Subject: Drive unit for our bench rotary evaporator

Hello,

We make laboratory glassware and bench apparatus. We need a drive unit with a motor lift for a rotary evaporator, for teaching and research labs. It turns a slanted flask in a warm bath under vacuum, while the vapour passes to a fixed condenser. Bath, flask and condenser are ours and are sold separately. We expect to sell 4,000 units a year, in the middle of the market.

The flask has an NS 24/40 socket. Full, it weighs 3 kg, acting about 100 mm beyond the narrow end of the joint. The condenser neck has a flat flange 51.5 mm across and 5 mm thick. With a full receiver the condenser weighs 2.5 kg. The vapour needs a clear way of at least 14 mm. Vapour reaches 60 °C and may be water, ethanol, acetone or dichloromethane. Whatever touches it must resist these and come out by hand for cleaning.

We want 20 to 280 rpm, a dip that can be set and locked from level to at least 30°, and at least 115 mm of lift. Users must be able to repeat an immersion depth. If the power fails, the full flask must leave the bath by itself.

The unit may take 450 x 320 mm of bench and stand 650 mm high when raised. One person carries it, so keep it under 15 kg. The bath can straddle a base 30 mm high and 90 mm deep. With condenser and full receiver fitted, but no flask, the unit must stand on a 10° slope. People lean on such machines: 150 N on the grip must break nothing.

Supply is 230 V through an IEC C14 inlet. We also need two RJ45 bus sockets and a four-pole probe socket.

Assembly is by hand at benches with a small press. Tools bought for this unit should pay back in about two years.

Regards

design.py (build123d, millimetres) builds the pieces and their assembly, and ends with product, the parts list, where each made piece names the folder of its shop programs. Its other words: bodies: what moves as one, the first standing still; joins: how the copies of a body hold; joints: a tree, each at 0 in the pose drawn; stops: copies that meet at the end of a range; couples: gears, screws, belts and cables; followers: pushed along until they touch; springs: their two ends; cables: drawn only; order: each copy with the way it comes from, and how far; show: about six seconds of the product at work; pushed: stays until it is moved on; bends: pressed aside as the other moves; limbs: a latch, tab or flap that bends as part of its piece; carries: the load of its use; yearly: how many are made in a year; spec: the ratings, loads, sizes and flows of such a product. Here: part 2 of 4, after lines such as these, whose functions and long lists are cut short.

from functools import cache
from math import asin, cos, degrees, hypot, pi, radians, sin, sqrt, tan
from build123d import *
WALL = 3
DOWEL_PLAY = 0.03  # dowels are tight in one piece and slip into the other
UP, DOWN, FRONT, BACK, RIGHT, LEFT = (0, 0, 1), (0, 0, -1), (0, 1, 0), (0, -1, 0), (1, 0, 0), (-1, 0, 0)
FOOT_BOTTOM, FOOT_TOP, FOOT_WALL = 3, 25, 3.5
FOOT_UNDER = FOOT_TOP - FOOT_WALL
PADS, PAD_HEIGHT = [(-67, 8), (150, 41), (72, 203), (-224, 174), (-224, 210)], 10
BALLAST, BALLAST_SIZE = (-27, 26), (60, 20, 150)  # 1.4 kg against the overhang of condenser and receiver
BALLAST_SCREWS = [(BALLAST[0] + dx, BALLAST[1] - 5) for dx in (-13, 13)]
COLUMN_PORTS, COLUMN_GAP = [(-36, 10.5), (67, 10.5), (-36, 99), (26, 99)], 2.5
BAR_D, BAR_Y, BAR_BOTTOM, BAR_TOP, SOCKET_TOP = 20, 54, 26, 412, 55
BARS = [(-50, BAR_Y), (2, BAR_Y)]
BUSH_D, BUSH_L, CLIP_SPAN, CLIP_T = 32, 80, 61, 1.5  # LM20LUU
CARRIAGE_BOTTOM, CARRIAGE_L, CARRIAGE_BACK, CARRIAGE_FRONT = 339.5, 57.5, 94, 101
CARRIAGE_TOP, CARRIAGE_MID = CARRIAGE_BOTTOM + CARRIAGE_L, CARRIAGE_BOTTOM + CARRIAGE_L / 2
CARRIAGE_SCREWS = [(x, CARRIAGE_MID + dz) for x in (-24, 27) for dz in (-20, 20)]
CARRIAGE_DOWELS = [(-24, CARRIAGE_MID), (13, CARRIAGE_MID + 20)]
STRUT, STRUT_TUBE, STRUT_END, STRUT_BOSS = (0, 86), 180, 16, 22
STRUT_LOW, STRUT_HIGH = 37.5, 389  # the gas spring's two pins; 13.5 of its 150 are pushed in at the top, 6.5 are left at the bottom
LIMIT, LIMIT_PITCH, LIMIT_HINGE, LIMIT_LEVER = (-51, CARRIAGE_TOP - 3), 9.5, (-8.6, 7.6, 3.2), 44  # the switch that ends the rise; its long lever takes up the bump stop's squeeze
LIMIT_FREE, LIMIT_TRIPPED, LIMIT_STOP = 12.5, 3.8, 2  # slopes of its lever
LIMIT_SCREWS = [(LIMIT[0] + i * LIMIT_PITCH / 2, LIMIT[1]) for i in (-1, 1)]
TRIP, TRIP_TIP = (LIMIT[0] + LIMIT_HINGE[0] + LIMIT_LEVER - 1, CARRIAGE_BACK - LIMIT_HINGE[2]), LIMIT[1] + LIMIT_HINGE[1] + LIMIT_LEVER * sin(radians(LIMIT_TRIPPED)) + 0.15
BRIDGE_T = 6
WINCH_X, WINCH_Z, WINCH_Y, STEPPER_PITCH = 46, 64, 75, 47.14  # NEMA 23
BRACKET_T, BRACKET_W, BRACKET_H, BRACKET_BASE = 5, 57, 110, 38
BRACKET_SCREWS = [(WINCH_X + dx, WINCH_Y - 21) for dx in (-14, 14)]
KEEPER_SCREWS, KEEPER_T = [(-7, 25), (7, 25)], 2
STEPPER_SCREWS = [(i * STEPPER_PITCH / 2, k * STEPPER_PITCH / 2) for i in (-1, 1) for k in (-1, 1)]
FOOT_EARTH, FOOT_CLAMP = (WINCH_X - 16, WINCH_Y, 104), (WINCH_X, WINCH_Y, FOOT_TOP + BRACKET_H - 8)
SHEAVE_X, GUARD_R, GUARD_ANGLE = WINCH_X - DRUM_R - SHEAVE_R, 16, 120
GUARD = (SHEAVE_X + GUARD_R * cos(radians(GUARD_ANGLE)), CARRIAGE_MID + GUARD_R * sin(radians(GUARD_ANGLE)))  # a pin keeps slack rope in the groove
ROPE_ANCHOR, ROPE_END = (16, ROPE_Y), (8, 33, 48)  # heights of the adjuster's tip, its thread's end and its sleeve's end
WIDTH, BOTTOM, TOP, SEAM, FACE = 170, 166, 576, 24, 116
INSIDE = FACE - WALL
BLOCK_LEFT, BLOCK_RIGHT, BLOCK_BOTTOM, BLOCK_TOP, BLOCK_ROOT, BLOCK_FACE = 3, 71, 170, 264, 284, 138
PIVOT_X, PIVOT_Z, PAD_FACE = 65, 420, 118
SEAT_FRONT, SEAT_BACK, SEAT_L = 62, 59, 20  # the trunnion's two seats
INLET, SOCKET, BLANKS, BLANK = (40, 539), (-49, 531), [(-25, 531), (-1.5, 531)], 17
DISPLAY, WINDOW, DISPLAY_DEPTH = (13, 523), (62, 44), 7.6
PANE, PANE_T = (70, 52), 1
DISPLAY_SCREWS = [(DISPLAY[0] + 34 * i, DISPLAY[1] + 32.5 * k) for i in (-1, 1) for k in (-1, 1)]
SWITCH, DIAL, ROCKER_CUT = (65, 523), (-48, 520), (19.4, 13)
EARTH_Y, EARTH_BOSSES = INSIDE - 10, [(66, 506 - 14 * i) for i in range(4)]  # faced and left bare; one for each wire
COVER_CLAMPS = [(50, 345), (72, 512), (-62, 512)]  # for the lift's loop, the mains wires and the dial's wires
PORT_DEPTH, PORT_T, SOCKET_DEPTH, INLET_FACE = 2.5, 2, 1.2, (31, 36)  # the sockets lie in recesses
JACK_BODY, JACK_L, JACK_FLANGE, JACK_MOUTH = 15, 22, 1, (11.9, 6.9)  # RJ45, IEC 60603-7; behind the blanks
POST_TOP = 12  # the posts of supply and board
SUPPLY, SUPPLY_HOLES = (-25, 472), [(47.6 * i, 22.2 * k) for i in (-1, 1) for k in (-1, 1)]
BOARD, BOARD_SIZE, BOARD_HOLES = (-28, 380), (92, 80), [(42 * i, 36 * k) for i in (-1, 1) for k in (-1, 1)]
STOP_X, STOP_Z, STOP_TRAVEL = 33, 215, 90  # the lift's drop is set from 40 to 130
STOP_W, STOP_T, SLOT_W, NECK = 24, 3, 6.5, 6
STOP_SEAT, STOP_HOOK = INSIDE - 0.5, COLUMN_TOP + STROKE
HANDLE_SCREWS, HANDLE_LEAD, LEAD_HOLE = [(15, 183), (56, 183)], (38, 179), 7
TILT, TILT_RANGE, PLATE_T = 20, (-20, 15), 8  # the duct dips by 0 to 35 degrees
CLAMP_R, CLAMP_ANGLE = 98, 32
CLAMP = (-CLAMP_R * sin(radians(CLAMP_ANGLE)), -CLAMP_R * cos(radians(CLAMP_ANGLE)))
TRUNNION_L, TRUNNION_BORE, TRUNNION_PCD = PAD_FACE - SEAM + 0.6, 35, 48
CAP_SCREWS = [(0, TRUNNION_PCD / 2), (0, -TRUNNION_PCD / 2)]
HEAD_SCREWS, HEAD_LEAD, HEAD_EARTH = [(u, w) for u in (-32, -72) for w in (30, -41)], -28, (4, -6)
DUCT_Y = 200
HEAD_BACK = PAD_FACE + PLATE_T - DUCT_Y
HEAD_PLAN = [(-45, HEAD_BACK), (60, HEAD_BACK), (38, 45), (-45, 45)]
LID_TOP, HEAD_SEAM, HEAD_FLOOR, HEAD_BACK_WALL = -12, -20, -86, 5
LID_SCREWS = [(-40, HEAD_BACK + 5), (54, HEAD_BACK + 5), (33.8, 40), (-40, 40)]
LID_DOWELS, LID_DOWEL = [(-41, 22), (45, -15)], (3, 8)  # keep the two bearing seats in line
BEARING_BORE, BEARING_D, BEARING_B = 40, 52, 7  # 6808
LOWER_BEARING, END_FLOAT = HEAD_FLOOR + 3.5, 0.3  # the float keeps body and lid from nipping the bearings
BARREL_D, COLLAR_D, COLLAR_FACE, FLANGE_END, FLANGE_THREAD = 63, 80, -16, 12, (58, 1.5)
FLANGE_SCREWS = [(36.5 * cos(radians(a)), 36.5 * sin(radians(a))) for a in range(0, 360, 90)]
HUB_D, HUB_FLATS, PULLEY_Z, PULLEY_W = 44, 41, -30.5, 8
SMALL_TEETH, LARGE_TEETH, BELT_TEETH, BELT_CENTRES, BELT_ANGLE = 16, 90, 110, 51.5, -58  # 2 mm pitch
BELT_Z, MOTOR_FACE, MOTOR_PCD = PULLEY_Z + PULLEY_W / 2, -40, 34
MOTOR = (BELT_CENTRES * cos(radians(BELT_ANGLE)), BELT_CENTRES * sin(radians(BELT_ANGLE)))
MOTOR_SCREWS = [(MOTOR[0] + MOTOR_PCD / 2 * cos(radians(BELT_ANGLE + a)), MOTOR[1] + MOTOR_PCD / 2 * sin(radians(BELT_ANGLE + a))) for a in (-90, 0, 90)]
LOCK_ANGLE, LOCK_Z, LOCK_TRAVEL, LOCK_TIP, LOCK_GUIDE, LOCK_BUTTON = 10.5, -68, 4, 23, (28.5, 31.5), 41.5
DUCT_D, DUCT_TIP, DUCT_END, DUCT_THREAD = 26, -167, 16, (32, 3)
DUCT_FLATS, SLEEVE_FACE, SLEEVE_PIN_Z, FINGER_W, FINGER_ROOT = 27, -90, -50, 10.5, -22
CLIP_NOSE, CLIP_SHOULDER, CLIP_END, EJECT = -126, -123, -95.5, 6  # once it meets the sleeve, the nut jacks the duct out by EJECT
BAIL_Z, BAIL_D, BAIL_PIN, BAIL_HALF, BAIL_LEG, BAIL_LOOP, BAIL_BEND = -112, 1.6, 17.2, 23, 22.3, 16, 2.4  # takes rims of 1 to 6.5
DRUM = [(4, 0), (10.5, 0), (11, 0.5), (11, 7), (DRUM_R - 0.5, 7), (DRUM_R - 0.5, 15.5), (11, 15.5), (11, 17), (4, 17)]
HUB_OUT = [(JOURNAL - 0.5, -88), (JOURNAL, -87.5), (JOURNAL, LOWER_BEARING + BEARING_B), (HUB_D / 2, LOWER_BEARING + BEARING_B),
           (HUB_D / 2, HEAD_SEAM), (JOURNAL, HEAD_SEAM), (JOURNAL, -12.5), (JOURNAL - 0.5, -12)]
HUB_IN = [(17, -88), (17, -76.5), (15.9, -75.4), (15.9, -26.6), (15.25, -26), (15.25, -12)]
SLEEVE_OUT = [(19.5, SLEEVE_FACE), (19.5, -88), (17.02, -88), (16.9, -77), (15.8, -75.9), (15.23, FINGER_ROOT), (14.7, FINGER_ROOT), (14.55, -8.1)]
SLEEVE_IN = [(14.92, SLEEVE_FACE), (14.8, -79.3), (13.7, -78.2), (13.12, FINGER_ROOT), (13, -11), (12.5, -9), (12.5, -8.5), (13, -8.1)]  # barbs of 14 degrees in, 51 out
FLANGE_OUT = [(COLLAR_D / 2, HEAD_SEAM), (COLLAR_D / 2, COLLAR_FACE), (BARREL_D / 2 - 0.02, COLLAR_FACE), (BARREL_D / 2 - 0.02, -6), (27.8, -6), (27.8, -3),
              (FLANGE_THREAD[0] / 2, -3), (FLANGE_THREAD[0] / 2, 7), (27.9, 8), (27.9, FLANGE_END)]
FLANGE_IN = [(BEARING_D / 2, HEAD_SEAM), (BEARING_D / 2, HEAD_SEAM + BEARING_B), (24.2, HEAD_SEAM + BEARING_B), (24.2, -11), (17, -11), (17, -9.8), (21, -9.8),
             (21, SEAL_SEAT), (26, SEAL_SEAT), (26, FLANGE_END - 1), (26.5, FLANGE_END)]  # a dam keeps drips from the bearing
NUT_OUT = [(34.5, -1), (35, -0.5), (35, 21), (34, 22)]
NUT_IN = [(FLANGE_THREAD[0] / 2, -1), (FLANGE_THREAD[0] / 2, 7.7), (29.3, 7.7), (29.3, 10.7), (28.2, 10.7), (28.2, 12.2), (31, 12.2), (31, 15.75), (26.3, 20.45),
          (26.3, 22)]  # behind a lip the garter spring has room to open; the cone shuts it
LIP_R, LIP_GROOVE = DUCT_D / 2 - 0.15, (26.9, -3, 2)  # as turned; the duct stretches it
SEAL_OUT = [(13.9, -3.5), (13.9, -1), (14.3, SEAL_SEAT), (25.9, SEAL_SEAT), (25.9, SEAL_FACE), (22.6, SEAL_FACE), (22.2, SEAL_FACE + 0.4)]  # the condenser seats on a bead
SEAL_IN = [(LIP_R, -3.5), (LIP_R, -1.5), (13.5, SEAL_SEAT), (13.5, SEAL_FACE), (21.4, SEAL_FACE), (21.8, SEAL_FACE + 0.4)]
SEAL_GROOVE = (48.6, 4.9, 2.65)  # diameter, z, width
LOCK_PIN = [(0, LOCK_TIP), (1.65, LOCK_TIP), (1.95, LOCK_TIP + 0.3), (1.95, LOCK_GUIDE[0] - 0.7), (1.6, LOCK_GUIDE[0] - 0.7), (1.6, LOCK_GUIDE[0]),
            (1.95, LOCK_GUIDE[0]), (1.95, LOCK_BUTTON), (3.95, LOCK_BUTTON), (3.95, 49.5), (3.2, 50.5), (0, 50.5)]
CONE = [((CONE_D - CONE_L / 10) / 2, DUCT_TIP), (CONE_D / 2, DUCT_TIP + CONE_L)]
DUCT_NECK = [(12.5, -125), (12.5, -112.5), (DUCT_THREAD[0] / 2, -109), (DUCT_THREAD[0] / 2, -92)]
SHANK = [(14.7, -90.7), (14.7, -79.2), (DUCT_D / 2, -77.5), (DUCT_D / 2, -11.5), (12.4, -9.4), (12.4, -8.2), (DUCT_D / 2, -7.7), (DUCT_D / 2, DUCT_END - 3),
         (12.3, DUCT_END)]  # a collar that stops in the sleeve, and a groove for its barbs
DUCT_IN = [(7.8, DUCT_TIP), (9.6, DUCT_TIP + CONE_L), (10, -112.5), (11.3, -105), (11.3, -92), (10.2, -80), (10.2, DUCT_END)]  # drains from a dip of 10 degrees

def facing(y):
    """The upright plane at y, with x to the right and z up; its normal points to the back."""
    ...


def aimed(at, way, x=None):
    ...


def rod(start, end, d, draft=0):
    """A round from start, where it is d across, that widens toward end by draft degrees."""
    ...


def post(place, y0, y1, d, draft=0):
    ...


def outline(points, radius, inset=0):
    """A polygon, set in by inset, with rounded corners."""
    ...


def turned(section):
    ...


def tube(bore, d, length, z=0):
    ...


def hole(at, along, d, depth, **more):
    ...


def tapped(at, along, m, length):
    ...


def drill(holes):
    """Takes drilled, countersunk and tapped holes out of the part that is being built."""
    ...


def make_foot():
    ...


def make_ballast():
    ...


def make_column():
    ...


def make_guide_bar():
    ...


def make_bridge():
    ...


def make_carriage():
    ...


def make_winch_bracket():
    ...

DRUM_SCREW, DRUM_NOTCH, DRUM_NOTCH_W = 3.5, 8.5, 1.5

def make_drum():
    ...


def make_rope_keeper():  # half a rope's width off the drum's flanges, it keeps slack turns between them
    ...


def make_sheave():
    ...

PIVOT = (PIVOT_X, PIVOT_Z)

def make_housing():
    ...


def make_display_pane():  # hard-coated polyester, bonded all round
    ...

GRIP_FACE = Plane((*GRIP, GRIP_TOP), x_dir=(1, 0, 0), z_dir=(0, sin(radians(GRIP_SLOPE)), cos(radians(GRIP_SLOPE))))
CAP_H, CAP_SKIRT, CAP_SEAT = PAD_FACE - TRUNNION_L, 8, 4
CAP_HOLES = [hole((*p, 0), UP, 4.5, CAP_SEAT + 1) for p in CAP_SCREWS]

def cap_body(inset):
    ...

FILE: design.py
def cap_wells():
    return [rod((*p, CAP_SEAT), (*p, CAP_H), 7.8, 2.2) + rod((*p, CAP_H - 0.8), (*p, CAP_H), 8.6, 45) for p in CAP_SCREWS]


def cap_casting():
    with BuildPart() as ring:  # bears on the end of the housing's boss
        add(rod((0, 0, 0), (0, 0, CAP_H - 1), SEAT_BACK + 3.6, 2))
        add(rod((0, 0, 0), (0, 0, CAP_H - 1), SEAT_BACK - 1.4, -2), mode=Mode.SUBTRACT)
        with BuildSketch(), Locations((-SEAT_BACK / 2, 0)):
            Rectangle(12, 14)
        extrude(amount=9, taper=5, mode=Mode.SUBTRACT)
    with BuildPart() as cap:
        add(cap_body(0))
        add(cap_body(2.5), mode=Mode.SUBTRACT)
        add(ring.part)
        with BuildSketch(), PolarLocations(TRUNNION_PCD / 2, 2, 90):
            Circle(6)
            Rectangle(5, 12, align=(Align.MIN, Align.CENTER))
            Rectangle(6, 9, align=(Align.MIN, Align.CENTER))
        extrude(amount=CAP_H - 1, taper=-2)
        add(cap_wells(), mode=Mode.SUBTRACT)
    return cap.part


def make_pivot_cap():
    with BuildPart() as cap:
        add(cap_casting())
        drill(CAP_HOLES)
    return cap.part


# ---------------------------------------------------------------- Head

LOCK_WAY = Vector(1, 0, 0).rotate(Axis.Z, LOCK_ANGLE)
LOCK_MOUTH = tuple(LOCK_WAY * 46 + Vector(0, 0, LOCK_Z))
BODY_HOLES = [*[tapped((*p, HEAD_SEAM), DOWN, 3, 9.5) for p in LID_SCREWS], *[tapped((-w, HEAD_BACK, u), FRONT, 4, 8) for u, w in HEAD_SCREWS],
              hole((0, HEAD_BACK, HEAD_LEAD), FRONT, LEAD_HOLE, 8), hole(LOCK_MOUTH, tuple(-LOCK_WAY), 8, 7), hole(LOCK_MOUTH, tuple(-LOCK_WAY), 4, 19)]
BODY_MOUTH, BODY_RELIEF, DOWEL_DEPTH = 45, 48.4, LID_DOWEL[1] / 2 + 1.2  # the press's sleeve reaches the inner ring through the mouth


@cache
def head_body(inset):
    """The cup's outside, whose flat back lies on the swivel plate, or the room in it."""
    back = HEAD_BACK + (HEAD_BACK_WALL - WALL if inset >= WALL else 0 if inset else -6)
    with BuildPart() as body:
        with BuildSketch(Plane.XY.offset(HEAD_SEAM)):
            slope = (HEAD_PLAN[1][0] - HEAD_PLAN[2][0]) / (HEAD_PLAN[2][1] - HEAD_BACK)
            add(outline([(HEAD_PLAN[0][0], back), (HEAD_PLAN[1][0] + slope * (HEAD_BACK - back), back), *HEAD_PLAN[2:]], 3.5, inset))
        extrude(amount=HEAD_FLOOR - HEAD_SEAM + inset, taper=1.2 if inset else 1)
        fillet(body.edges().group_by(Axis.Z)[0], 1.5)
        split(bisect_by=facing(HEAD_BACK), keep=Keep.BOTTOM)
    return body.part


def corner_bosses(z0, z1, draft):
    with BuildPart() as bosses:
        for x, y in LID_SCREWS:
            with BuildSketch(Plane.XY.offset(z0)), Locations((x + 7 * x / abs(x), y + 7 * y / abs(y))):
                RectangleRounded(20, 20, 2.9)
            extrude(amount=z1 - z0, taper=-draft)
        add([rod((*p, z0), (*p, z1), 6.5, draft) for p in LID_DOWELS])
    return bosses.part


@cache
def body_casting():
    with BuildPart() as bosses:
        add(corner_bosses(HEAD_SEAM, HEAD_FLOOR, 1.2))
        add(rod((0, 0, LOWER_BEARING + BEARING_B), (0, 0, HEAD_FLOOR), BEARING_D + 7, 3))
        with BuildSketch(Plane.XY.offset(LOCK_Z + 6).rotated((0, 0, LOCK_ANGLE))), Locations((sum(LOCK_GUIDE) / 2, 0)):
            Rectangle(LOCK_GUIDE[1] - LOCK_GUIDE[0] - 0.4, 13)  # guides the lock pin
        extrude(amount=HEAD_FLOOR - LOCK_Z - 6, taper=-1.9)
    with BuildPart() as body:
        add(head_body(0))
        add(head_body(WALL).cut(bosses.part), mode=Mode.SUBTRACT)
        add(rod((0, 0, LOWER_BEARING + BEARING_B), (0, 0, LOWER_BEARING + 0.4), BEARING_D - 0.6, -3.5), mode=Mode.SUBTRACT)
        add(rod((0, 0, LOWER_BEARING + 0.4), (0, 0, LOWER_BEARING - 1), BODY_RELIEF), mode=Mode.SUBTRACT)
        add(rod((0, 0, LOWER_BEARING), (0, 0, HEAD_FLOOR), BODY_MOUTH), mode=Mode.SUBTRACT)
    return body.part


def make_head_body():
    with BuildPart() as body:
        add(body_casting())
        add(rod((0, 0, LOWER_BEARING - END_FLOAT), (0, 0, HEAD_SEAM), BEARING_D), mode=Mode.SUBTRACT)
        drill([*BODY_HOLES, *[hole((*p, HEAD_SEAM), DOWN, LID_DOWEL[0], DOWEL_DEPTH) for p in LID_DOWELS]])
    return body.part


MOTOR_GRIP = 25
LID_HOLES = [*[hole((*p, LID_TOP), DOWN, 3.4, 9, countersink=6.8) for p in LID_SCREWS + FLANGE_SCREWS],
             *[hole((*p, MOTOR_FACE), UP, 4, MOTOR_GRIP + 1) for p in MOTOR_SCREWS]]


@cache
def lid_body(inset):
    with BuildPart() as body:
        with BuildSketch(Plane.XY.offset(HEAD_SEAM)):
            add(outline(HEAD_PLAN, 3.5, inset))
        extrude(amount=LID_TOP - HEAD_SEAM - inset, taper=4 if inset else 2)
        fillet(body.edges().group_by(Axis.Z)[-1], 1 if inset else 1.5)
    return body.part


def lid_wells():
    return [rod((*p, MOTOR_FACE + MOTOR_GRIP), (*p, LID_TOP), 6.6, 4) for p in MOTOR_SCREWS]


@cache
def lid_casting():
    with BuildPart() as bosses:
        add(corner_bosses(HEAD_SEAM, LID_TOP, 4))
        add(rod((0, 0, COLLAR_FACE - 0.4), (0, 0, LID_TOP), COLLAR_D, 4))
    with BuildPart() as lid:
        add(lid_body(0))
        add(lid_body(WALL).cut(bosses.part), mode=Mode.SUBTRACT)
        add([rod((*p, MOTOR_FACE), (*p, LID_TOP - 1), 7.5, 2) for p in MOTOR_SCREWS])
        add([rod((0, 0, COLLAR_FACE - 0.4), (0, 0, LID_TOP), BARREL_D - 0.4, -3.5), *lid_wells()], mode=Mode.SUBTRACT)
    return lid.part


def make_head_lid():
    with BuildPart() as lid:
        add(lid_casting())
        add([rod((0, 0, HEAD_SEAM), (0, 0, LID_TOP), BARREL_D), rod((0, 0, HEAD_SEAM), (0, 0, COLLAR_FACE), COLLAR_D + 1)], mode=Mode.SUBTRACT)
        drill([*LID_HOLES, *[hole((*p, HEAD_SEAM), UP, LID_DOWEL[0] + DOWEL_PLAY, DOWEL_DEPTH) for p in LID_DOWELS]])
    return lid.part


FLANGE_HOLES = [*[tapped((*p, HEAD_SEAM), UP, 3, 5.5) for p in FLANGE_SCREWS], hole((BARREL_D / 2, 0, -8.3), LEFT, 2.5, 11.5)]  # the last drains the dam


def make_flange():
    with BuildPart() as flange:
        add(turned(FLANGE_OUT + FLANGE_IN[::-1]))
        drill(FLANGE_HOLES)
    return flange.part


FLUTES, FLUTE_D, FLUTE_CIRCLE, FLUTE_END = 18, 12, NUT_OUT[1][0] + 4.8, 6


def make_flange_nut():
    with BuildPart() as nut:
        add(turned(NUT_OUT + NUT_IN[::-1]))
        with BuildSketch(Plane.XY.offset(FLUTE_END)), PolarLocations(FLUTE_CIRCLE, FLUTES):  # finger grip
            Circle(FLUTE_D / 2)
        extrude(amount=NUT_OUT[-1][1], mode=Mode.SUBTRACT)
    return nut.part


def make_seal():
    with BuildPart() as seal:
        add(turned(SEAL_OUT + SEAL_IN[::-1]))
        add([tube(d, d + 6, w, z) for d, z, w in (SEAL_GROOVE, LIP_GROOVE)], mode=Mode.SUBTRACT)
    return seal.part


def sleeve_pin_holes(r, depth):
    return [hole((side * r, 0, SLEEVE_PIN_Z), (-side, 0, 0), 3, depth) for side in (-1, 1)]


HUB_HOLES = [*[hole(tuple((LOCK_WAY * (HUB_D / 2)).rotate(Axis.Z, a) + Vector(0, 0, LOCK_Z)), tuple(-LOCK_WAY.rotate(Axis.Z, a)), 4.5, HUB_D / 2 - LOCK_TIP + LOCK_TRAVEL - 0.35)
               for a in range(0, 360, 90)], *sleeve_pin_holes(HUB_D / 2, 7)]
SLEEVE_HOLES = sleeve_pin_holes(15.6, 3)


def make_hub():
    with BuildPart() as hub:
        add(turned(HUB_OUT + HUB_IN[::-1]))
        with BuildSketch(Plane.XY.offset(PULLEY_Z)), GridLocations(1, HUB_FLATS + 10, 1, 2):
            Rectangle(HUB_D, 10)
        extrude(amount=HEAD_SEAM - PULLEY_Z, mode=Mode.SUBTRACT)
        drill(HUB_HOLES)
    return hub.part


def sleeve_moulding():
    with BuildPart() as sleeve:
        add(turned(SLEEVE_OUT + SLEEVE_IN[::-1]))
        with BuildSketch(Plane.XY.offset(SLEEVE_FACE)):  # two flats drive the duct
            Circle(15.5)
            Rectangle(32, DUCT_FLATS + 0.66, mode=Mode.SUBTRACT)
        extrude(amount=SLEEVE_IN[2][1] - SLEEVE_FACE, taper=-0.6)
        with BuildSketch(Plane.XY.offset(FINGER_ROOT)), GridLocations(FINGER_W + 12, FINGER_W + 12, 2, 2):  # leaves four fingers
            Rectangle(12, 12)
        extrude(amount=16, taper=-1, mode=Mode.SUBTRACT)
    return sleeve.part


def make_duct_sleeve():  # keeps the glass off the steel, turns it and latches it
    with BuildPart() as sleeve:
        add(sleeve_moulding())
        drill(SLEEVE_HOLES)
    return sleeve.part


def tip_radius(teeth):
    return teeth / pi - 0.254  # 2 mm round-tooth belt


def toothed(teeth):
    with BuildSketch() as wheel:
        Circle(tip_radius(teeth))
        with PolarLocations(tip_radius(teeth) - 0.15, teeth):
            Circle(0.6, mode=Mode.SUBTRACT)
    return wheel.sketch


PULLEY_BOSS, PULLEY_BOSS_R = HEAD_SEAM - PULLEY_Z - 0.1, 23.5  # lies between the ends of the flats and the upper bearing


def make_hub_pulley():
    with BuildPart() as pulley:
        extrude(toothed(LARGE_TEETH), amount=PULLEY_W)
        add(rod((0, 0, PULLEY_BOSS), (0, 0, 0), 2 * PULLEY_BOSS_R, 2))
        with BuildSketch(Plane.XY.offset(PULLEY_BOSS)):
            Circle(HUB_D / 2 + 0.03)
            Rectangle(2 * HUB_D, HUB_FLATS + 0.06, mode=Mode.INTERSECT)
        extrude(amount=-PULLEY_BOSS, taper=-0.6, mode=Mode.SUBTRACT)
        add(turned([(24.2, 0), (26, 0), (25.8, PULLEY_W - 2), (24.4, PULLEY_W - 2)]), mode=Mode.SUBTRACT)
    return pulley.part


def make_lock_pin():
    return turned(LOCK_PIN)


def make_vapour_duct():
    with BuildPart() as duct:
        add(turned(CONE + DUCT_NECK + SHANK + DUCT_IN[::-1]))
        with BuildSketch(Plane.XY.offset(SHANK[0][1])), GridLocations(1, DUCT_FLATS + 4, 1, 2):
            Rectangle(DUCT_D, 4)
        extrude(amount=SHANK[2][1] - SHANK[0][1], mode=Mode.SUBTRACT)
    return duct.part


CLIP_OUT = [(18.2, CLIP_NOSE), (19, CLIP_NOSE + 0.8), (19.4, CLIP_END)]
BAIL_EYE, BAIL_OPEN = BAIL_D + 0.3, 104  # open, it lies on the duct sleeve
BAIL_NOTCH = [(-0.9, 1.5), (-0.8, -0.9), (0.4, -0.9), (1.2, -0.1), (1.6, -0.1), (5, -1.5), (5, 1.5)]  # about the shut leg: a stop, a ridge that spreads it 0.7, a ramp


def make_clip_nut():
    with BuildPart() as ear:
        add(post((0, BAIL_Z), BAIL_HALF - BAIL_BEND - 0.1, 18, 5.5, 3))
        with BuildSketch(facing(18)), Locations((0, CLIP_NOSE + 2.8)):
            Rectangle(8, 3.6)
        extrude(amount=18 - BAIL_HALF - 1, taper=3)
        with BuildSketch(Plane.XY.offset(CLIP_NOSE)), Locations((0, BAIL_HALF)):
            Polygon(*BAIL_NOTCH, align=None)
        extrude(amount=6, mode=Mode.SUBTRACT)
    with BuildPart() as nut:
        add(turned(CLIP_OUT + [(DUCT_THREAD[0] / 2, CLIP_END), (DUCT_THREAD[0] / 2, CLIP_SHOULDER + 0.5), (13.6, CLIP_SHOULDER), (13.5, CLIP_NOSE)]))
        for start in (-45, 135):
            with PolarLocations(19, 5, start, 90, endpoint=True):
                add(rod((0, 0, CLIP_SHOULDER), (0, 0, CLIP_END), 2.4, 1))
        add([ear.part, mirror(ear.part, Plane.XZ, mode=Mode.PRIVATE)])
        add([post((0, BAIL_Z), side * (BAIL_PIN - 0.4), side * BAIL_HALF, BAIL_EYE) for side in (-1, 1)], mode=Mode.SUBTRACT)
    return nut.part


BAIL_WRAP = 90 - degrees(asin(BAIL_BEND / (BAIL_LOOP + BAIL_BEND)))  # half of the loop
BAIL_KNEE = (BAIL_LOOP + BAIL_BEND) * sin(radians(BAIL_WRAP))


def make_bail():
    x, y = BAIL_LOOP * cos(radians(BAIL_WRAP)), BAIL_LOOP * sin(radians(BAIL_WRAP))
    with BuildPart() as bail:
        with BuildLine() as wire:
            for side in (-1, 1):
                FilletPolyline((0, side * BAIL_PIN, 0), (0, side * BAIL_HALF, 0), (0, side * BAIL_HALF, -BAIL_LEG), (0, side * BAIL_KNEE, -BAIL_LEG), radius=BAIL_BEND)
                TangentArc((0, side * BAIL_KNEE, -BAIL_LEG), (x, side * y, -BAIL_LEG), tangent=(0, -side, 0))
            ThreePointArc((x, -y, -BAIL_LEG), (BAIL_LOOP, 0, -BAIL_LEG), (x, y, -BAIL_LEG))
        with BuildSketch(facing(BAIL_PIN)):
            Circle(BAIL_D / 2)
        sweep(path=wire.wire())
    return bail.part


LOCK_SPRING = dict(wire=0.5, outer=6, active_coils=5, free_length=13, fitted_length=LOCK_BUTTON - LOCK_GUIDE[1])


def make_lock_spring():
    return tube(LOCK_SPRING["outer"] - 2 * LOCK_SPRING["wire"], LOCK_SPRING["outer"], LOCK_SPRING["fitted_length"])


BOARD_T = 1.6
PLUGS = dict(supply=(26, 33), display=(-22, 33), motor=(-39, 0), rocker=(-18, -33), stepper=(14, -33), limit=(39, -20), dial=(39, -7), bus=(39, 6), sensor=(39, 21))


def make_control_board():
    return bare_board(BOARD_SIZE, BOARD_HOLES, 3.2)


# ---------------------------------------------------------------- Bought parts

HEX_KEY = {3: 2.5, 4: 3, 5: 4, 8: 6}
CAP_HEAD = {3: 5.5, 4: 7, 5: 8.5, 8: 13}
WASHER_T, LOCK_WASHER_T, TERMINAL_T, TERMINAL_L, RUBBER_SEAT = 1.6, 0.9, 0.75, 12, 2.8
CLAMP_BORE, CLAMP_BAND, CLAMP_REACH, CLAMP_LEGS = 7, 1.2, 11.5, 2.6
CLAMP_AXIS, TRIP_L = CLAMP_BORE / 2 + CLAMP_BAND, 20


def socket_screw(section, key, top):
    with BuildPart() as screw:
        add(turned(section))
        with BuildSketch(Plane.XY.offset(top)):
            RegularPolygon(key / 2, 6, major_radius=False)
        extrude(amount=-0.65 * key, mode=Mode.SUBTRACT)
    return screw.part


def shank(d, length):
    return [(0, -length), (0.4 * d, -length), (d / 2, 0.1 * d - length)]


@cache
def cap_screw(m, length):
    r = CAP_HEAD[m] / 2
    return socket_screw([*shank(m, length), (m / 2, 0), (r, 0), (r, 0.9 * m), (r - 0.1 * m, m), (0, m)], HEX_KEY[m], m)


@cache
def countersunk_screw(m, length):
    return socket_screw([*shank(m, length), (m / 2, -0.62 * m), (1.12 * m, 0), (0, 0)], HEX_KEY[m] - 0.5, 0)


def set_screw(m, length):
    return socket_screw([*shank(m, length), (m / 2, 0), (0, 0)], m / 2, 0)


def make_shoulder_screw():
    return socket_screw([*shank(5, 9.5), (2.5, 0), (3, 0), (3, 10), (5, 10), (5, 14.5), (0, 14.5)], 3, 14.5)


def dome(d, height, crown):
    with BuildPart() as head:
        with BuildSketch(Plane.XZ):
            with BuildLine():
                Polyline((crown / 2, height), (0, height), (0, 0), (d / 2, 0), (d / 2, height / 6))
                RadiusArc((crown / 2, height), (d / 2, height / 6), 0.6 * d)
            make_face()
        revolve(axis=Axis.Z)
    return head.part


@cache
def button_screw(length):
    with BuildPart() as screw:
        add([dome(7.6, 2.2, 3.1), turned([*shank(4, length), (2, 0), (0, 0)])])
        with BuildSketch(Plane.XY.offset(2.2)):
            RegularPolygon(1.25, 6, major_radius=False)
        extrude(amount=-1.4, mode=Mode.SUBTRACT)
    return screw.part


@cache
def pan_screw(d, length, head, height):
    with BuildPart() as screw:
        add([dome(head, height, head / 2), turned([*shank(d, length), (d / 2, 0), (0, 0)])])
        with Locations((0, 0, height)), PolarLocations(0, 2, angular_range=180):
            Box(d, d / 4, height, mode=Mode.SUBTRACT)
    return screw.part


def carriage_bolt(length):
    with BuildPart() as bolt:
        add([dome(16, 3.5, 1), turned([*shank(6, length), (3, 0), (0, 0)])])
        Box(NECK, NECK, 4, align=(Align.CENTER, Align.CENTER, Align.MAX))
    return bolt.part


def hex_nut(m, flats, height):
    with BuildPart() as nut:
        with BuildSketch():
            RegularPolygon(flats / 2, 6, major_radius=False)
            Circle(m / 2, mode=Mode.SUBTRACT)
        extrude(amount=height)
    return nut.part


def open_ring(bore, d, t, gap):
    """A circlip, E-clip or spring pin, open toward -y."""
    with BuildPart() as ring:
        add(tube(bore, d, t))
        Box(gap, d, 2 * t, align=(Align.CENTER, Align.MAX, Align.CENTER), mode=Mode.SUBTRACT)
    return ring.part


def o_ring(bore, cord):
    """Also the garter springs, whose coils are left out"""
    return Torus((bore + cord) / 2, cord / 2)


def dowel(d, length):
    return turned([(0, 0), (0.4 * d, 0), (d / 2, 0.1 * d), (d / 2, length - 0.1 * d), (0.4 * d, length), (0, length)])


def spring_pin(d, length):
    return open_ring(0.6 * d, d + 0.04, length, 0.5)


def make_trip_screw():
    with BuildPart() as screw:
        add(turned([*shank(4, TRIP_L), (2, 0), (0, 0)]))
        with BuildSketch():
            RegularPolygon(3.5, 6, major_radius=False)
        extrude(amount=2.8)
    return screw.part


def barbs(x, panel, width):
    """Gives the part that is being built two snap catches, behind a panel of that thickness."""
    with BuildSketch(Plane.XZ, mode=Mode.PRIVATE) as section:
        Polygon((x - 0.3, -panel), (x + 0.8, -panel), (x - 0.3, -panel - 6), align=None)
        mirror(about=Plane.YZ)
    extrude(section.sketch, amount=width / 2, both=True)

def make_rubber_foot():
    return turned([(2.15, 0), (10, 0), (8.5, -PAD_HEIGHT), (4.5, -PAD_HEIGHT), (4.5, -RUBBER_SEAT), (2.15, -RUBBER_SEAT)])


def make_bump_stop():
    return turned([*shank(6, 10), (3, 0), (10, 0), (10, BAR_TOP - CARRIAGE_TOP), (0, BAR_TOP - CARRIAGE_TOP)])


def make_ball_bush():
    with BuildPart() as bush:
        add(tube(BAR_D + 0.04, BUSH_D, BUSH_L, -BUSH_L / 2))
        add([tube(30.5, BUSH_D, CLIP_T + 0.1, z) for z in (-CLIP_SPAN / 2, CLIP_SPAN / 2 - CLIP_T - 0.1)], mode=Mode.SUBTRACT)
    return bush.part


STRUT_ROD = STRUT_HIGH - STRUT_END - STRUT_TUBE + 25  # how far the rod reaches


def strut_half(section):
    """Its eye lies at the origin, for a pin along x."""
    with BuildPart() as half:
        add([turned(section), rod((-3, 0, 0), (3, 0, 0), 12)])
        add(rod((-3, 0, 0), (3, 0, 0), 6.1), mode=Mode.SUBTRACT)
    return half.part


def make_strut_tube():
    low = -STRUT_END - STRUT_TUBE
    return strut_half([(3.05, low), (7.5, low), (7.5, -STRUT_END), (4, -STRUT_END), (4, -7), (2.5, -5), (0, -5), (0, -STRUT_END - 6), (3.05, -STRUT_END - 6)])


def make_strut_rod():
    return strut_half([(0, 5), (2.5, 5), (4, 7), (4, STRUT_END), (3, STRUT_END), (3, STRUT_ROD - STRUT_LOW), (0, STRUT_ROD - STRUT_LOW)])


LIMIT_T, LIMIT_TAGS = 6.4, [(x, -9.3, LIMIT_HINGE[2]) for x in (-8, 0.8, 8)]


def make_limit_switch():
    with BuildPart() as switch:
        with BuildSketch():
            with Locations((0, 2.2)):
                Rectangle(19.8, 10.2)
            with GridLocations(LIMIT_PITCH, 1, 2, 1):
                Circle(1.175, mode=Mode.SUBTRACT)
        extrude(amount=LIMIT_T)
        with Locations(*LIMIT_TAGS):
            Box(0.5, 6.4, 3.2, align=(Align.CENTER, Align.MIN, Align.CENTER))
        with Locations(LIMIT_HINGE):
            Cylinder(0.65, 3.8, mode=Mode.SUBTRACT)
    return switch.part


def make_limit_lever():
    with BuildPart() as lever:
        Cylinder(0.6, 3.6)
        Box(LIMIT_LEVER, 0.3, 3.6, align=(Align.MIN, Align.CENTER, Align.CENTER))
    return lever.part


def make_spacer(length):
    with BuildPart() as spacer:
        with BuildSketch():
            RegularPolygon(3, 6, major_radius=False, rotation=30)
        extrude(amount=length)
        add(turned([*shank(4, 6), (2, 0), (0, 0)]))
        add(rod((0, 0, length), (0, 0, length - 10), 4), mode=Mode.SUBTRACT)
    return spacer.part


def make_cable_bush():
    return turned([(2.3, 1), (3.95, 1), (3.95, 0), (LEAD_HOLE / 2 + 0.2, 0), (LEAD_HOLE / 2 + 0.2, -8), (LEAD_HOLE / 2 - 0.3, -9), (2.3, -9)])


def make_cable_clamp():
    r, bend, upper, end = (CLAMP_BORE + CLAMP_BAND) / 2, 1 + CLAMP_BAND / 2, CLAMP_LEGS - CLAMP_BAND / 2, CLAMP_REACH + 5
    fall = degrees(asin((CLAMP_AXIS - upper - bend) / (r + bend)))
    x = (r + bend) * cos(radians(fall))
    with BuildPart() as clamp:
        with BuildLine(Plane.XZ) as band:
            Line((end, CLAMP_BAND / 2), (0, CLAMP_BAND / 2))
            CenterArc((0, CLAMP_AXIS), r, -90, -270 - fall)
            CenterArc((x, upper + bend), bend, 180 - fall, 90 + fall)
            Line((x, upper), (end, upper))
        with BuildSketch(Plane((end, 0, CLAMP_BAND / 2), x_dir=FRONT, z_dir=LEFT)):
            Rectangle(10, CLAMP_BAND)
        sweep(path=band.line)
        with Locations((CLAMP_REACH, 0)):
            Hole(2.2)
        fillet(clamp.edges().filter_by(Axis.Z).group_by(Axis.X)[-1], 4)
    return clamp.part


def make_nipple():
    return turned([(0, 0), (1.5, 0), (1.5, 2.5), (0, 2.5)])


def make_rope_adjuster():
    tip, shoulder, end = ROPE_END
    return turned([(0, tip), (1.6, tip), (2, tip + 0.4), (2, shoulder), (1.5, shoulder + 1), (1.5, end), (0, end)])


STEPPER_SIDE, STEPPER_L, STEPPER_FLANGE = 56.4, 56, 5  # NEMA 23


def make_stepper():
    with BuildPart() as motor:
        Box(STEPPER_SIDE, STEPPER_SIDE, STEPPER_L, align=(Align.CENTER, Align.CENTER, Align.MAX))
        chamfer(motor.edges().filter_by(Axis.Z), 3)
        with BuildSketch(Plane.XY.offset(-STEPPER_FLANGE)), GridLocations(STEPPER_SIDE, STEPPER_SIDE, 2, 2):
            RectangleRounded(19, 19, 4.8)
        extrude(amount=-STEPPER_L, mode=Mode.SUBTRACT)
        add(tube(8.2, 38.1, 1.6))
        with BuildSketch(Plane.XY.offset(-STEPPER_L)):  # encoder
            RectangleRounded(28.6, 37, 6)
        extrude(amount=-9)
        add([rod((0, 0, 0), (0, 0, -STEPPER_L + 8), 8.2), *[rod((*p, 0), (*p, -STEPPER_FLANGE), 5.1) for p in STEPPER_SCREWS]], mode=Mode.SUBTRACT)
    return motor.part


def d_shaft(d, z0, z1, flat, flat_length):
    """Its flat faces +y."""
    with BuildPart() as shaft:
        add(rod((0, 0, z0), (0, 0, z1), d))
        with Locations((0, d / 2, z1)):
            Box(d, 2 * flat, 2 * flat_length, mode=Mode.SUBTRACT)
    return shaft.part


MOTOR_D, MOTOR_L, SMALL_PULLEY_Z = 42, 38, BELT_Z - 11.5


def make_motor():
    with BuildPart() as motor:
        add(turned([(0, -MOTOR_L), (MOTOR_D / 2, -MOTOR_L), (MOTOR_D / 2, 0), (8, 0), (8, 1), (2.55, 1), (2.55, 5 - MOTOR_L), (0, 5 - MOTOR_L)]))
        with PolarLocations(MOTOR_PCD / 2, 4):
            Hole(1.5, 6)
    return motor.part


def make_motor_pulley():
    with BuildPart() as pulley:
        add([tube(5, 14, 8), tube(5, 14, 1, 15)])
        with BuildSketch(Plane.XY.offset(8)):
            add(toothed(SMALL_TEETH))
            Circle(2.5, mode=Mode.SUBTRACT)
        extrude(amount=7)
        add(rod((0, 0, 3.5), (0, 8, 3.5), 3), mode=Mode.SUBTRACT)
    return pulley.part


def make_belt():
    """Drawn without its teeth"""
    with BuildPart() as belt:
        with BuildSketch():
            for grow, mode in ((0.65, Mode.ADD), (0.02, Mode.SUBTRACT)):
                r0, r1 = tip_radius(LARGE_TEETH) + grow, tip_radius(SMALL_TEETH) + grow
                c = (r0 - r1) / BELT_CENTRES
                s = sqrt(1 - c * c)
                with BuildLine():
                    large = ThreePointArc((r0 * c, r0 * s), (-r0, 0), (r0 * c, -r0 * s))
                    small = ThreePointArc((BELT_CENTRES + r1 * c, -r1 * s), (BELT_CENTRES + r1, 0), (BELT_CENTRES + r1 * c, r1 * s))
                    Line(large @ 1, small @ 0), Line(small @ 1, large @ 0)
                make_face(mode=mode)
        extrude(amount=3, both=True)
    return belt.part


def bearing_ring(outer):
    """The row of balls is drawn as a bead on the inner ring"""
    with BuildPart() as ring:
        add(tube(47.8, BEARING_D, BEARING_B) if outer else tube(BEARING_BORE, 44.2, BEARING_B))
        with Locations((0, 0, BEARING_B / 2)):
            Torus(23, 1.53 if outer else 1.5, mode=Mode.SUBTRACT if outer else Mode.ADD)
    return ring.part


INLET_TABS, INLET_TAB_END = dict(live=(-7, 3), neutral=(7, 3), earth=(0, 7)), -32  # IEC 60320-1: from outside, earth up, live is on the left


def make_inlet():  # IEC 60320 C14 with a 5 x 20 fuse drawer
    with BuildPart() as inlet:
        with BuildSketch():
            RectangleRounded(*INLET_FACE, 2)
        extrude(amount=3)
        with BuildSketch():
            RectangleRounded(27.1, 31.6, 2.3)
        extrude(amount=-24)
        with BuildSketch(Plane.XY.offset(3)), Locations((0, 5)):
            Polygon((-12.3, -8.3), (12.3, -8.3), (12.3, 3.3), (7.3, 8.3), (-7.3, 8.3), (-12.3, 3.3), align=None)
        extrude(amount=-16.5, mode=Mode.SUBTRACT)
        barbs(13.55, PORT_T + 0.1, 8)
        with BuildSketch(Plane.XY.offset(3)), Locations((0, -10.2)):
            RectangleRounded(25, 11, 2)
            RectangleRounded(24, 10, 1.5, mode=Mode.SUBTRACT)
            Ellipse(9, 4)
        extrude(amount=-1, mode=Mode.SUBTRACT)
        with Locations(*INLET_TABS.values()):
            add(make_inlet_pin(), mode=Mode.SUBTRACT)
    return inlet.part


def make_inlet_pin(length=12):
    """The earth pin is 3 longer, so that it makes first."""
    with BuildPart() as pin:
        with Locations((0, 0, -13.5)):
            Box(2, 4, length, align=(Align.CENTER, Align.CENTER, Align.MIN))
            Box(0.8, 6.3, -13.5 - INLET_TAB_END, align=(Align.CENTER, Align.CENTER, Align.MAX))
    return pin.part


def make_jack():
    with BuildPart() as jack:
        with BuildSketch():
            RectangleRounded(BLANK, BLANK, 0.6)
        extrude(amount=JACK_FLANGE)
        Box(JACK_BODY, JACK_BODY, JACK_L, align=(Align.CENTER, Align.CENTER, Align.MAX))
        barbs(JACK_BODY / 2, PORT_T + 0.1, 6)
        with BuildSketch(Plane.XY.offset(JACK_FLANGE)):
            Rectangle(*JACK_MOUTH)
            for width, height in ((6.3, 5), (4.1, 6.3)):  # way for the plug's latch
                Rectangle(width, height, align=(Align.CENTER, Align.MAX))
        extrude(amount=-15, mode=Mode.SUBTRACT)
    return jack.part


ROCKER_TAB_END = -20


def make_rocker_housing(wall):
    with BuildPart() as housing:
        with BuildSketch():
            RectangleRounded(21, 15, 1)
        extrude(amount=2)
        with BuildSketch():
            RectangleRounded(18.9, 12.7, 0.8)
        extrude(amount=-12.5)
        barbs(9.45, wall + 0.2, 5.6)  # with room for the paint
        Box(16.9, 11.3, 9.2, mode=Mode.SUBTRACT)
        add(rod((0, -6.1, 1), (0, 6.1, 1), 1.3), mode=Mode.SUBTRACT)
        with Locations((0, 0, ROCKER_TAB_END)), GridLocations(7, 1, 3, 1):
            Box(0.8, 4.8, 7.5, align=(Align.CENTER, Align.CENTER, Align.MIN))
    return housing.part


def make_rocker():
    with BuildPart() as rocker:
        with BuildSketch(Plane.XZ):
            Circle(8.3)
            Polygon((0, 1.3), (-8.3, 2.8), (-8.3, -2), (8.3, -2), (8.3, 2.8), align=None, mode=Mode.INTERSECT)
        extrude(amount=5.5, both=True)
        add(rod((0, -6.05, 0), (0, 6.05, 0), 1.2))
    return rocker.part


# Inside the mains switch a sprung plunger slides over the pivot of a see-saw blade and tips it; greased
ROCKER_PIVOT, SWING, STEM_D, STEM_L, PLUNGER_D = 1, 10, 3.8, 7.8, 2.4  # rocker and blade lean by SWING, against each other
BLADE_PIVOT, BLADE_T, BLADE_W, EAR_PLAY, WELL_FLOOR = -9, 0.5, 4, 0.05, -11.5
CONTACT_X, REST_X, CONTACT_W = -7, 4, 0.8  # on, the blade lies on the switched tab; off, on an insulating rest
CLICK_WIRE, CLICK_OUTER, CLICK_FREE, CLICK_FITTED = 0.3, 2, 6.5, 4.5
PIVOTS_APART = ROCKER_PIVOT - BLADE_PIVOT
PLUNGER_REACH = (PIVOTS_APART * cos(radians(SWING)) - BLADE_T - PLUNGER_D / 2) / cos(radians(2 * SWING))
EAR_X = STEM_L * sin(radians(2 * SWING)) + STEM_D / 2 * cos(radians(2 * SWING)) - PIVOTS_APART * sin(radians(SWING)) + EAR_PLAY


def landing(x, width, floor, ridge):
    """The section of a post whose top falls by SWING from a ridge at x = 0."""
    sides = x - width / 2, x + width / 2
    return [(u, floor) for u in sides] + [(u, ridge - abs(u) * tan(radians(SWING))) for u in sides[::-1]]


def make_mains_switch():
    """Its three terminals are drawn in one with the case"""
    with BuildPart() as switch:
        add(make_rocker_housing(WALL))
        with BuildSketch(Plane.XZ):  # the rocker's stops
            for x in (-7.5, 7.5):
                Polygon(*landing(x, 2, WELL_FLOOR, ROCKER_PIVOT - 2 / cos(radians(SWING))), align=None)
        extrude(amount=6, both=True)
        Box(16.9, BLADE_W + 0.4, -WELL_FLOOR, align=(Align.CENTER, Align.CENTER, Align.MAX), mode=Mode.SUBTRACT)
        with BuildSketch(Plane.XZ):
            for x in (CONTACT_X, REST_X):
                Polygon(*landing(x, CONTACT_W, WELL_FLOOR, BLADE_PIVOT), align=None)
            with Locations((0, WELL_FLOOR)):  # the middle tab ends in the blade's cradle
                Rectangle(1.6, BLADE_PIVOT - WELL_FLOOR - 0.2, align=(Align.CENTER, Align.MIN))
            with Locations((0, BLADE_PIVOT)):
                Circle(BLADE_T, mode=Mode.SUBTRACT)
        extrude(amount=BLADE_W / 2, both=True)
    return switch.part


def make_mains_rocker():
    with BuildPart() as rocker:
        add([make_rocker(), rod((0, 0, 0), (0, 0, -STEM_L), STEM_D)])
        add(rod((0, 0, 0), (0, 0, -STEM_L), PLUNGER_D + 0.1), mode=Mode.SUBTRACT)
    return rocker.part


def make_rocker_spring():
    return tube(CLICK_OUTER - 2 * CLICK_WIRE, CLICK_OUTER, CLICK_FITTED)


def make_rocker_plunger():
    with BuildPart() as plunger:
        Sphere(PLUNGER_D / 2, arc_size2=0, align=(Align.CENTER, Align.CENTER, Align.MAX))
        Cylinder(PLUNGER_D / 2, PLUNGER_REACH - CLICK_FITTED, align=(Align.CENTER, Align.CENTER, Align.MIN))
    return plunger.part


def make_contact_blade():
    with BuildPart() as blade:
        with BuildSketch(Plane.XZ):
            with Locations(((CONTACT_X + REST_X) / 2, BLADE_T / 2)):
                Rectangle(REST_X - CONTACT_X + CONTACT_W, BLADE_T)
            Circle(BLADE_T)
        extrude(amount=BLADE_W / 2, both=True)
        with GridLocations(2 * EAR_X + BLADE_T, 1, 2, 1):  # ears, by which the rocker's stem forces a stuck blade over
            Box(BLADE_T, BLADE_W / 2, 3.4, align=(Align.CENTER, Align.CENTER, Align.MIN))
    return blade.part


POT_LUGS = [(x, -17.5, -3.5) for x in (-5, 0, 5)]


def make_potentiometer():
    with BuildPart() as body:
        add(turned([(0, -8.5), (8.25, -8.5), (8.25, 0), (3.5, 0), (3.5, 7), (3.06, 7), (3.06, -1.5), (0, -1.5)]))
        with Locations((0, -9, -2.6)):
            Box(14, 7, 1.4)
        with Locations(*POT_LUGS):
            Box(2.2, 10, 0.5, align=(Align.CENTER, Align.MIN, Align.CENTER))
        with Locations((7.8, 0, 0.5)):
            Box(0.9, 2.4, 2)
    return body.part


SOCKET_L = 14


def make_socket_shell():
    return turned([(5, 0.8), (5.4, 1.2), (6.4, 1.2), (6.75, 0.8), (6.75, 0), (5.5, 0), (5.5, -SOCKET_L), (5, -SOCKET_L)])


def make_socket_insert():
    with BuildPart() as insert:
        add(turned([(0, -SOCKET_L), (5, -SOCKET_L), (5, 0), (4.6, 0), (4.6, -4), (0, -4)]))
        with Locations((0, 0, -4)), PolarLocations(2.5, 4, 45):
            Hole(0.5, 5)
    return insert.part


def bare_board(size, holes, d):
    with BuildPart() as board:
        with BuildSketch():
            Rectangle(*size)
            with Locations(*holes):
                Circle(d / 2, mode=Mode.SUBTRACT)
        extrude(amount=BOARD_T)
    return board.part


def make_display():
    with BuildPart() as display:
        add(Pos(0, 0, -BOARD_T) * bare_board((78, 70), [(x - DISPLAY[0], z - DISPLAY[1]) for x, z in DISPLAY_SCREWS], 2.8))
        Box(71, 52, DISPLAY_DEPTH - 0.2, align=(Align.CENTER, Align.CENTER, Align.MIN))
    return display.part


SUPPLY_PLUG, SUPPLY_PLUG_TOP = 45, 12


def make_supply():
    with BuildPart() as supply:
        add(bare_board((101.6, 50.8), SUPPLY_HOLES, 3.2))
        for x, size in ((-SUPPLY_PLUG, (8, 20, SUPPLY_PLUG_TOP)), (-22, (26, 40, 20)), (8, (28, 28, 25)), (31, (12, 40, 18)), (SUPPLY_PLUG, (8, 16, SUPPLY_PLUG_TOP))):
            with Locations((x, 0)):
                Box(*size, align=(Align.CENTER, Align.CENTER, Align.MIN))
    return supply.part


def make_ring_terminal():
    with BuildPart() as terminal:
        with BuildSketch():
            Circle(4)
            Rectangle(8, 2.8, align=(Align.MIN, Align.CENTER))
            Circle(2.15, mode=Mode.SUBTRACT)
        extrude(amount=TERMINAL_T)
        add(rod((7, 0, 1.7), (TERMINAL_L, 0, 1.7), 3.3))
    return terminal.part


# ---------------------------------------------------------------- Places

def rear(place, y):
    """On a wall at y, facing the back."""
    return aimed((place[0], y, place[1]), BACK, RIGHT)


def front(place, y, x=LEFT):
    """On a wall at y, facing the front."""
    return aimed((place[0], y, place[1]), FRONT, x)


BUSH_MID = CARRIAGE_TOP + CLIP_T - CLIP_SPAN / 2  # the bushes hang on their upper circlips
SWIVEL = rear(PIVOT, PAD_FACE + PLATE_T) * Rot(0, 0, TILT)
CAP = SWIVEL * Pos(0, 0, PLATE_T + TRUNNION_L)
HEAD = Pos(PIVOT_X, DUCT_Y, PIVOT_Z) * Rot(0, 90 - TILT, 0)
DRIVE = HEAD * Pos(*MOTOR, MOTOR_FACE) * Rot(0, 0, BELT_ANGLE)
SMALL_PULLEY = DRIVE * Pos(0, 0, SMALL_PULLEY_Z - MOTOR_FACE) * Rot(0, 0, 45)
LOCK = HEAD * aimed((0, 0, LOCK_Z), LOCK_WAY, LOCK_WAY.cross(Vector(DOWN)))
WINCH = front((WINCH_X, WINCH_Z), WINCH_Y)
WINCH_DRUM, KEEPER = WINCH * Pos(0, 0, BRACKET_T - 0.5), WINCH * Pos(0, 0, BRACKET_T)
NIPPLE = WINCH_DRUM * Pos(DRUM_NOTCH, 0, DRUM[-1][1])
LIMIT_SWITCH = rear(LIMIT, CARRIAGE_BACK)
SHEAVE_PIN = rear((SHEAVE_X, CARRIAGE_MID), CARRIAGE_BACK)
TILT_BOLT = SWIVEL * Pos(*CLAMP, PLATE_T + PAD_FACE - INSIDE) * Rot(0, 0, -CLAMP_ANGLE)
TILT_KNOB = SWIVEL * aimed((*CLAMP, -WASHER_T), DOWN)
DEPTH_BOLT = rear((STOP_X, STOP_Z), STOP_SEAT - STOP_T)
DEPTH_KNOB = front((STOP_X, STOP_Z), BLOCK_FACE + WASHER_T)
MAINS_SWITCH, LIFT_SWITCH, POT = front(SWITCH, FACE, UP), GRIP_FACE.location, front(DIAL, INSIDE, RIGHT)
MAINS_ROCKER, BLADE = MAINS_SWITCH * Pos(0, 0, ROCKER_PIVOT) * Rot(0, -SWING, 0), MAINS_SWITCH * Pos(0, 0, BLADE_PIVOT) * Rot(0, SWING, 0)
ROCKER_SPRING, PLUNGER = MAINS_ROCKER * Pos(0, 0, -CLICK_FITTED), MAINS_ROCKER * Pos(0, 0, -PLUNGER_REACH)
MAINS_INLET, SENSOR_SOCKET, JACKS = rear(INLET, PORT_DEPTH), rear(SOCKET, SOCKET_DEPTH), [rear(p, PORT_DEPTH) for p in BLANKS]
SCREEN, POWER, CONTROL = front(DISPLAY, INSIDE - DISPLAY_DEPTH), front(SUPPLY, POST_TOP), front(BOARD, POST_TOP)
EARTHS = [*[rear(p, EARTH_Y) * Rot(0, 0, 180) for p in EARTH_BOSSES], aimed(FOOT_EARTH, BACK, RIGHT), SWIVEL * Pos(*HEAD_EARTH, PLATE_T) * Rot(0, 0, 90)]
CABLE_CLAMPS = [*[front(p, POST_TOP, RIGHT) for p in COVER_CLAMPS], aimed(FOOT_CLAMP, BACK, LEFT)]
BEARINGS = [HEAD * Pos(0, 0, z) for z in (LOWER_BEARING, HEAD_SEAM)]

if __name__ == "__main__":
    assembly = Compound(children=[
        Location() * make_foot(),  # Foot-1
        *[Pos(*p, PAD_HEIGHT) * make_rubber_foot() for p in PADS],  # Rubber foot
        *[aimed((*p, PAD_HEIGHT - RUBBER_SEAT), DOWN) * cap_screw(4, 12) for p in PADS],  # Foot screw
        Pos(*BALLAST, FOOT_TOP) * make_ballast(),  # Ballast-1
        *[aimed((*p, FOOT_UNDER), DOWN) * cap_screw(5, 16) for p in BALLAST_SCREWS],  # Ballast screw
        Pos(0, 0, FOOT_TOP) * make_column(),  # Column-1
        *[aimed((*p, FOOT_UNDER), DOWN) * cap_screw(5, 16) for p in COLUMN_PORTS],  # Column screw
        *[Pos(*p, BAR_BOTTOM) * make_guide_bar() for p in BARS],  # Guide bar
        *[aimed((*p, FOOT_UNDER), DOWN) * cap_screw(8, 20) for p in BARS],  # Bar screw
        Pos(0, 0, BAR_TOP) * make_bridge(),  # Bridge-1
        *[Pos(*p, BAR_TOP + BRIDGE_T) * cap_screw(8, 25) for p in BARS],  # Bridge screw
        aimed((*STRUT, BAR_TOP), DOWN) * make_bump_stop(),  # Bump stop-1
        Pos(*TRIP, TRIP_TIP + TRIP_L) * make_trip_screw(),  # Trip screw-1
        Pos(*TRIP, BAR_TOP + BRIDGE_T) * hex_nut(4, 7, 3.2),  # Trip nut-1
        Pos(*STRUT, STRUT_LOW) * make_strut_rod(),  # Gas spring rod-1
        Pos(*STRUT, STRUT_HIGH) * make_strut_tube(),  # Gas spring tube-1
        *[aimed((STRUT[0] - STRUT_BOSS / 2, STRUT[1], z), RIGHT, UP) * spring_pin(6, STRUT_BOSS) for z in (STRUT_LOW, STRUT_HIGH)],  # Gas spring pin
        Pos(WINCH_X, WINCH_Y, FOOT_TOP) * make_winch_bracket(),  # Winch bracket-1
        *[aimed((*p, FOOT_UNDER), DOWN) * cap_screw(5, 10) for p in BRACKET_SCREWS],  # Bracket screw
        WINCH * make_stepper(),  # Lift motor-1
        WINCH * d_shaft(8, 9 - STEPPER_L, 21, 0.5, 15),  # Lift motor shaft-1
        *[WINCH * aimed((*p, -STEPPER_FLANGE), DOWN) * cap_screw(4, 10) for p in STEPPER_SCREWS],  # Lift motor screw
        WINCH_DRUM * make_drum(),  # Drum-1
        WINCH_DRUM * aimed((0, 9.5, DRUM_SCREW), FRONT) * set_screw(4, 6),  # Drum screw-1
        NIPPLE * make_nipple(),  # Rope nipple-1
        Pos(*ROPE_ANCHOR) * make_rope_adjuster(),  # Rope adjuster-1
        aimed((*ROPE_ANCHOR, FOOT_UNDER), DOWN) * hex_nut(4, 7, 5),  # Rope nut-1
        Pos(*ROPE_ANCHOR, FOOT_TOP) * hex_nut(4, 7, 3.2),  # Jam nut-1
        KEEPER * make_rope_keeper(),  # Rope keeper-1
        *[KEEPER * Pos(*p, KEEPER_T) * cap_screw(3, 6) for p in KEEPER_SCREWS],  # Keeper screw
        Pos(0, 0, CARRIAGE_BOTTOM) * make_carriage(),  # Carriage-1
        *[Pos(*p, BUSH_MID) * make_ball_bush() for p in BARS],  # Ball bush
        *[Pos(*p, z) * open_ring(30.5, 37.5, CLIP_T, 4.7) for p in BARS for z in (BUSH_MID - CLIP_SPAN / 2, BUSH_MID + CLIP_SPAN / 2 - CLIP_T)],  # Circlip
        SHEAVE_PIN * Pos(0, 0, 0.1) * make_sheave(),  # Sheave-1
        SHEAVE_PIN * make_shoulder_screw(),  # Sheave screw-1
        rear(GUARD, CARRIAGE_FRONT) * spring_pin(4, 16),  # Guard pin-1
        LIMIT_SWITCH * make_limit_switch(),  # Limit switch-1
        LIMIT_SWITCH * Pos(LIMIT_HINGE) * Rot(0, 0, LIMIT_TRIPPED) * make_limit_lever(),  # Limit lever-1
        *[front(p, CARRIAGE_FRONT) * pan_screw(2, 16, 4, 1.6) for p in LIMIT_SCREWS],  # Limit screw
        *[rear(p, CARRIAGE_BACK - LIMIT_T) * hex_nut(2, 4, 1.6) for p in LIMIT_SCREWS],  # Limit nut
        *[front(p, CARRIAGE_BACK) * dowel(5, 14) for p in CARRIAGE_DOWELS],  # Carriage dowel
        *[rear(p, CARRIAGE_BACK) * cap_screw(5, 16) for p in CARRIAGE_SCREWS],  # Carriage screw
        Location() * make_housing(),  # Housing-1
        front(DISPLAY, FACE - PANE_T) * make_display_pane(),  # Display pane-1
        SCREEN * make_display(),  # Display-1
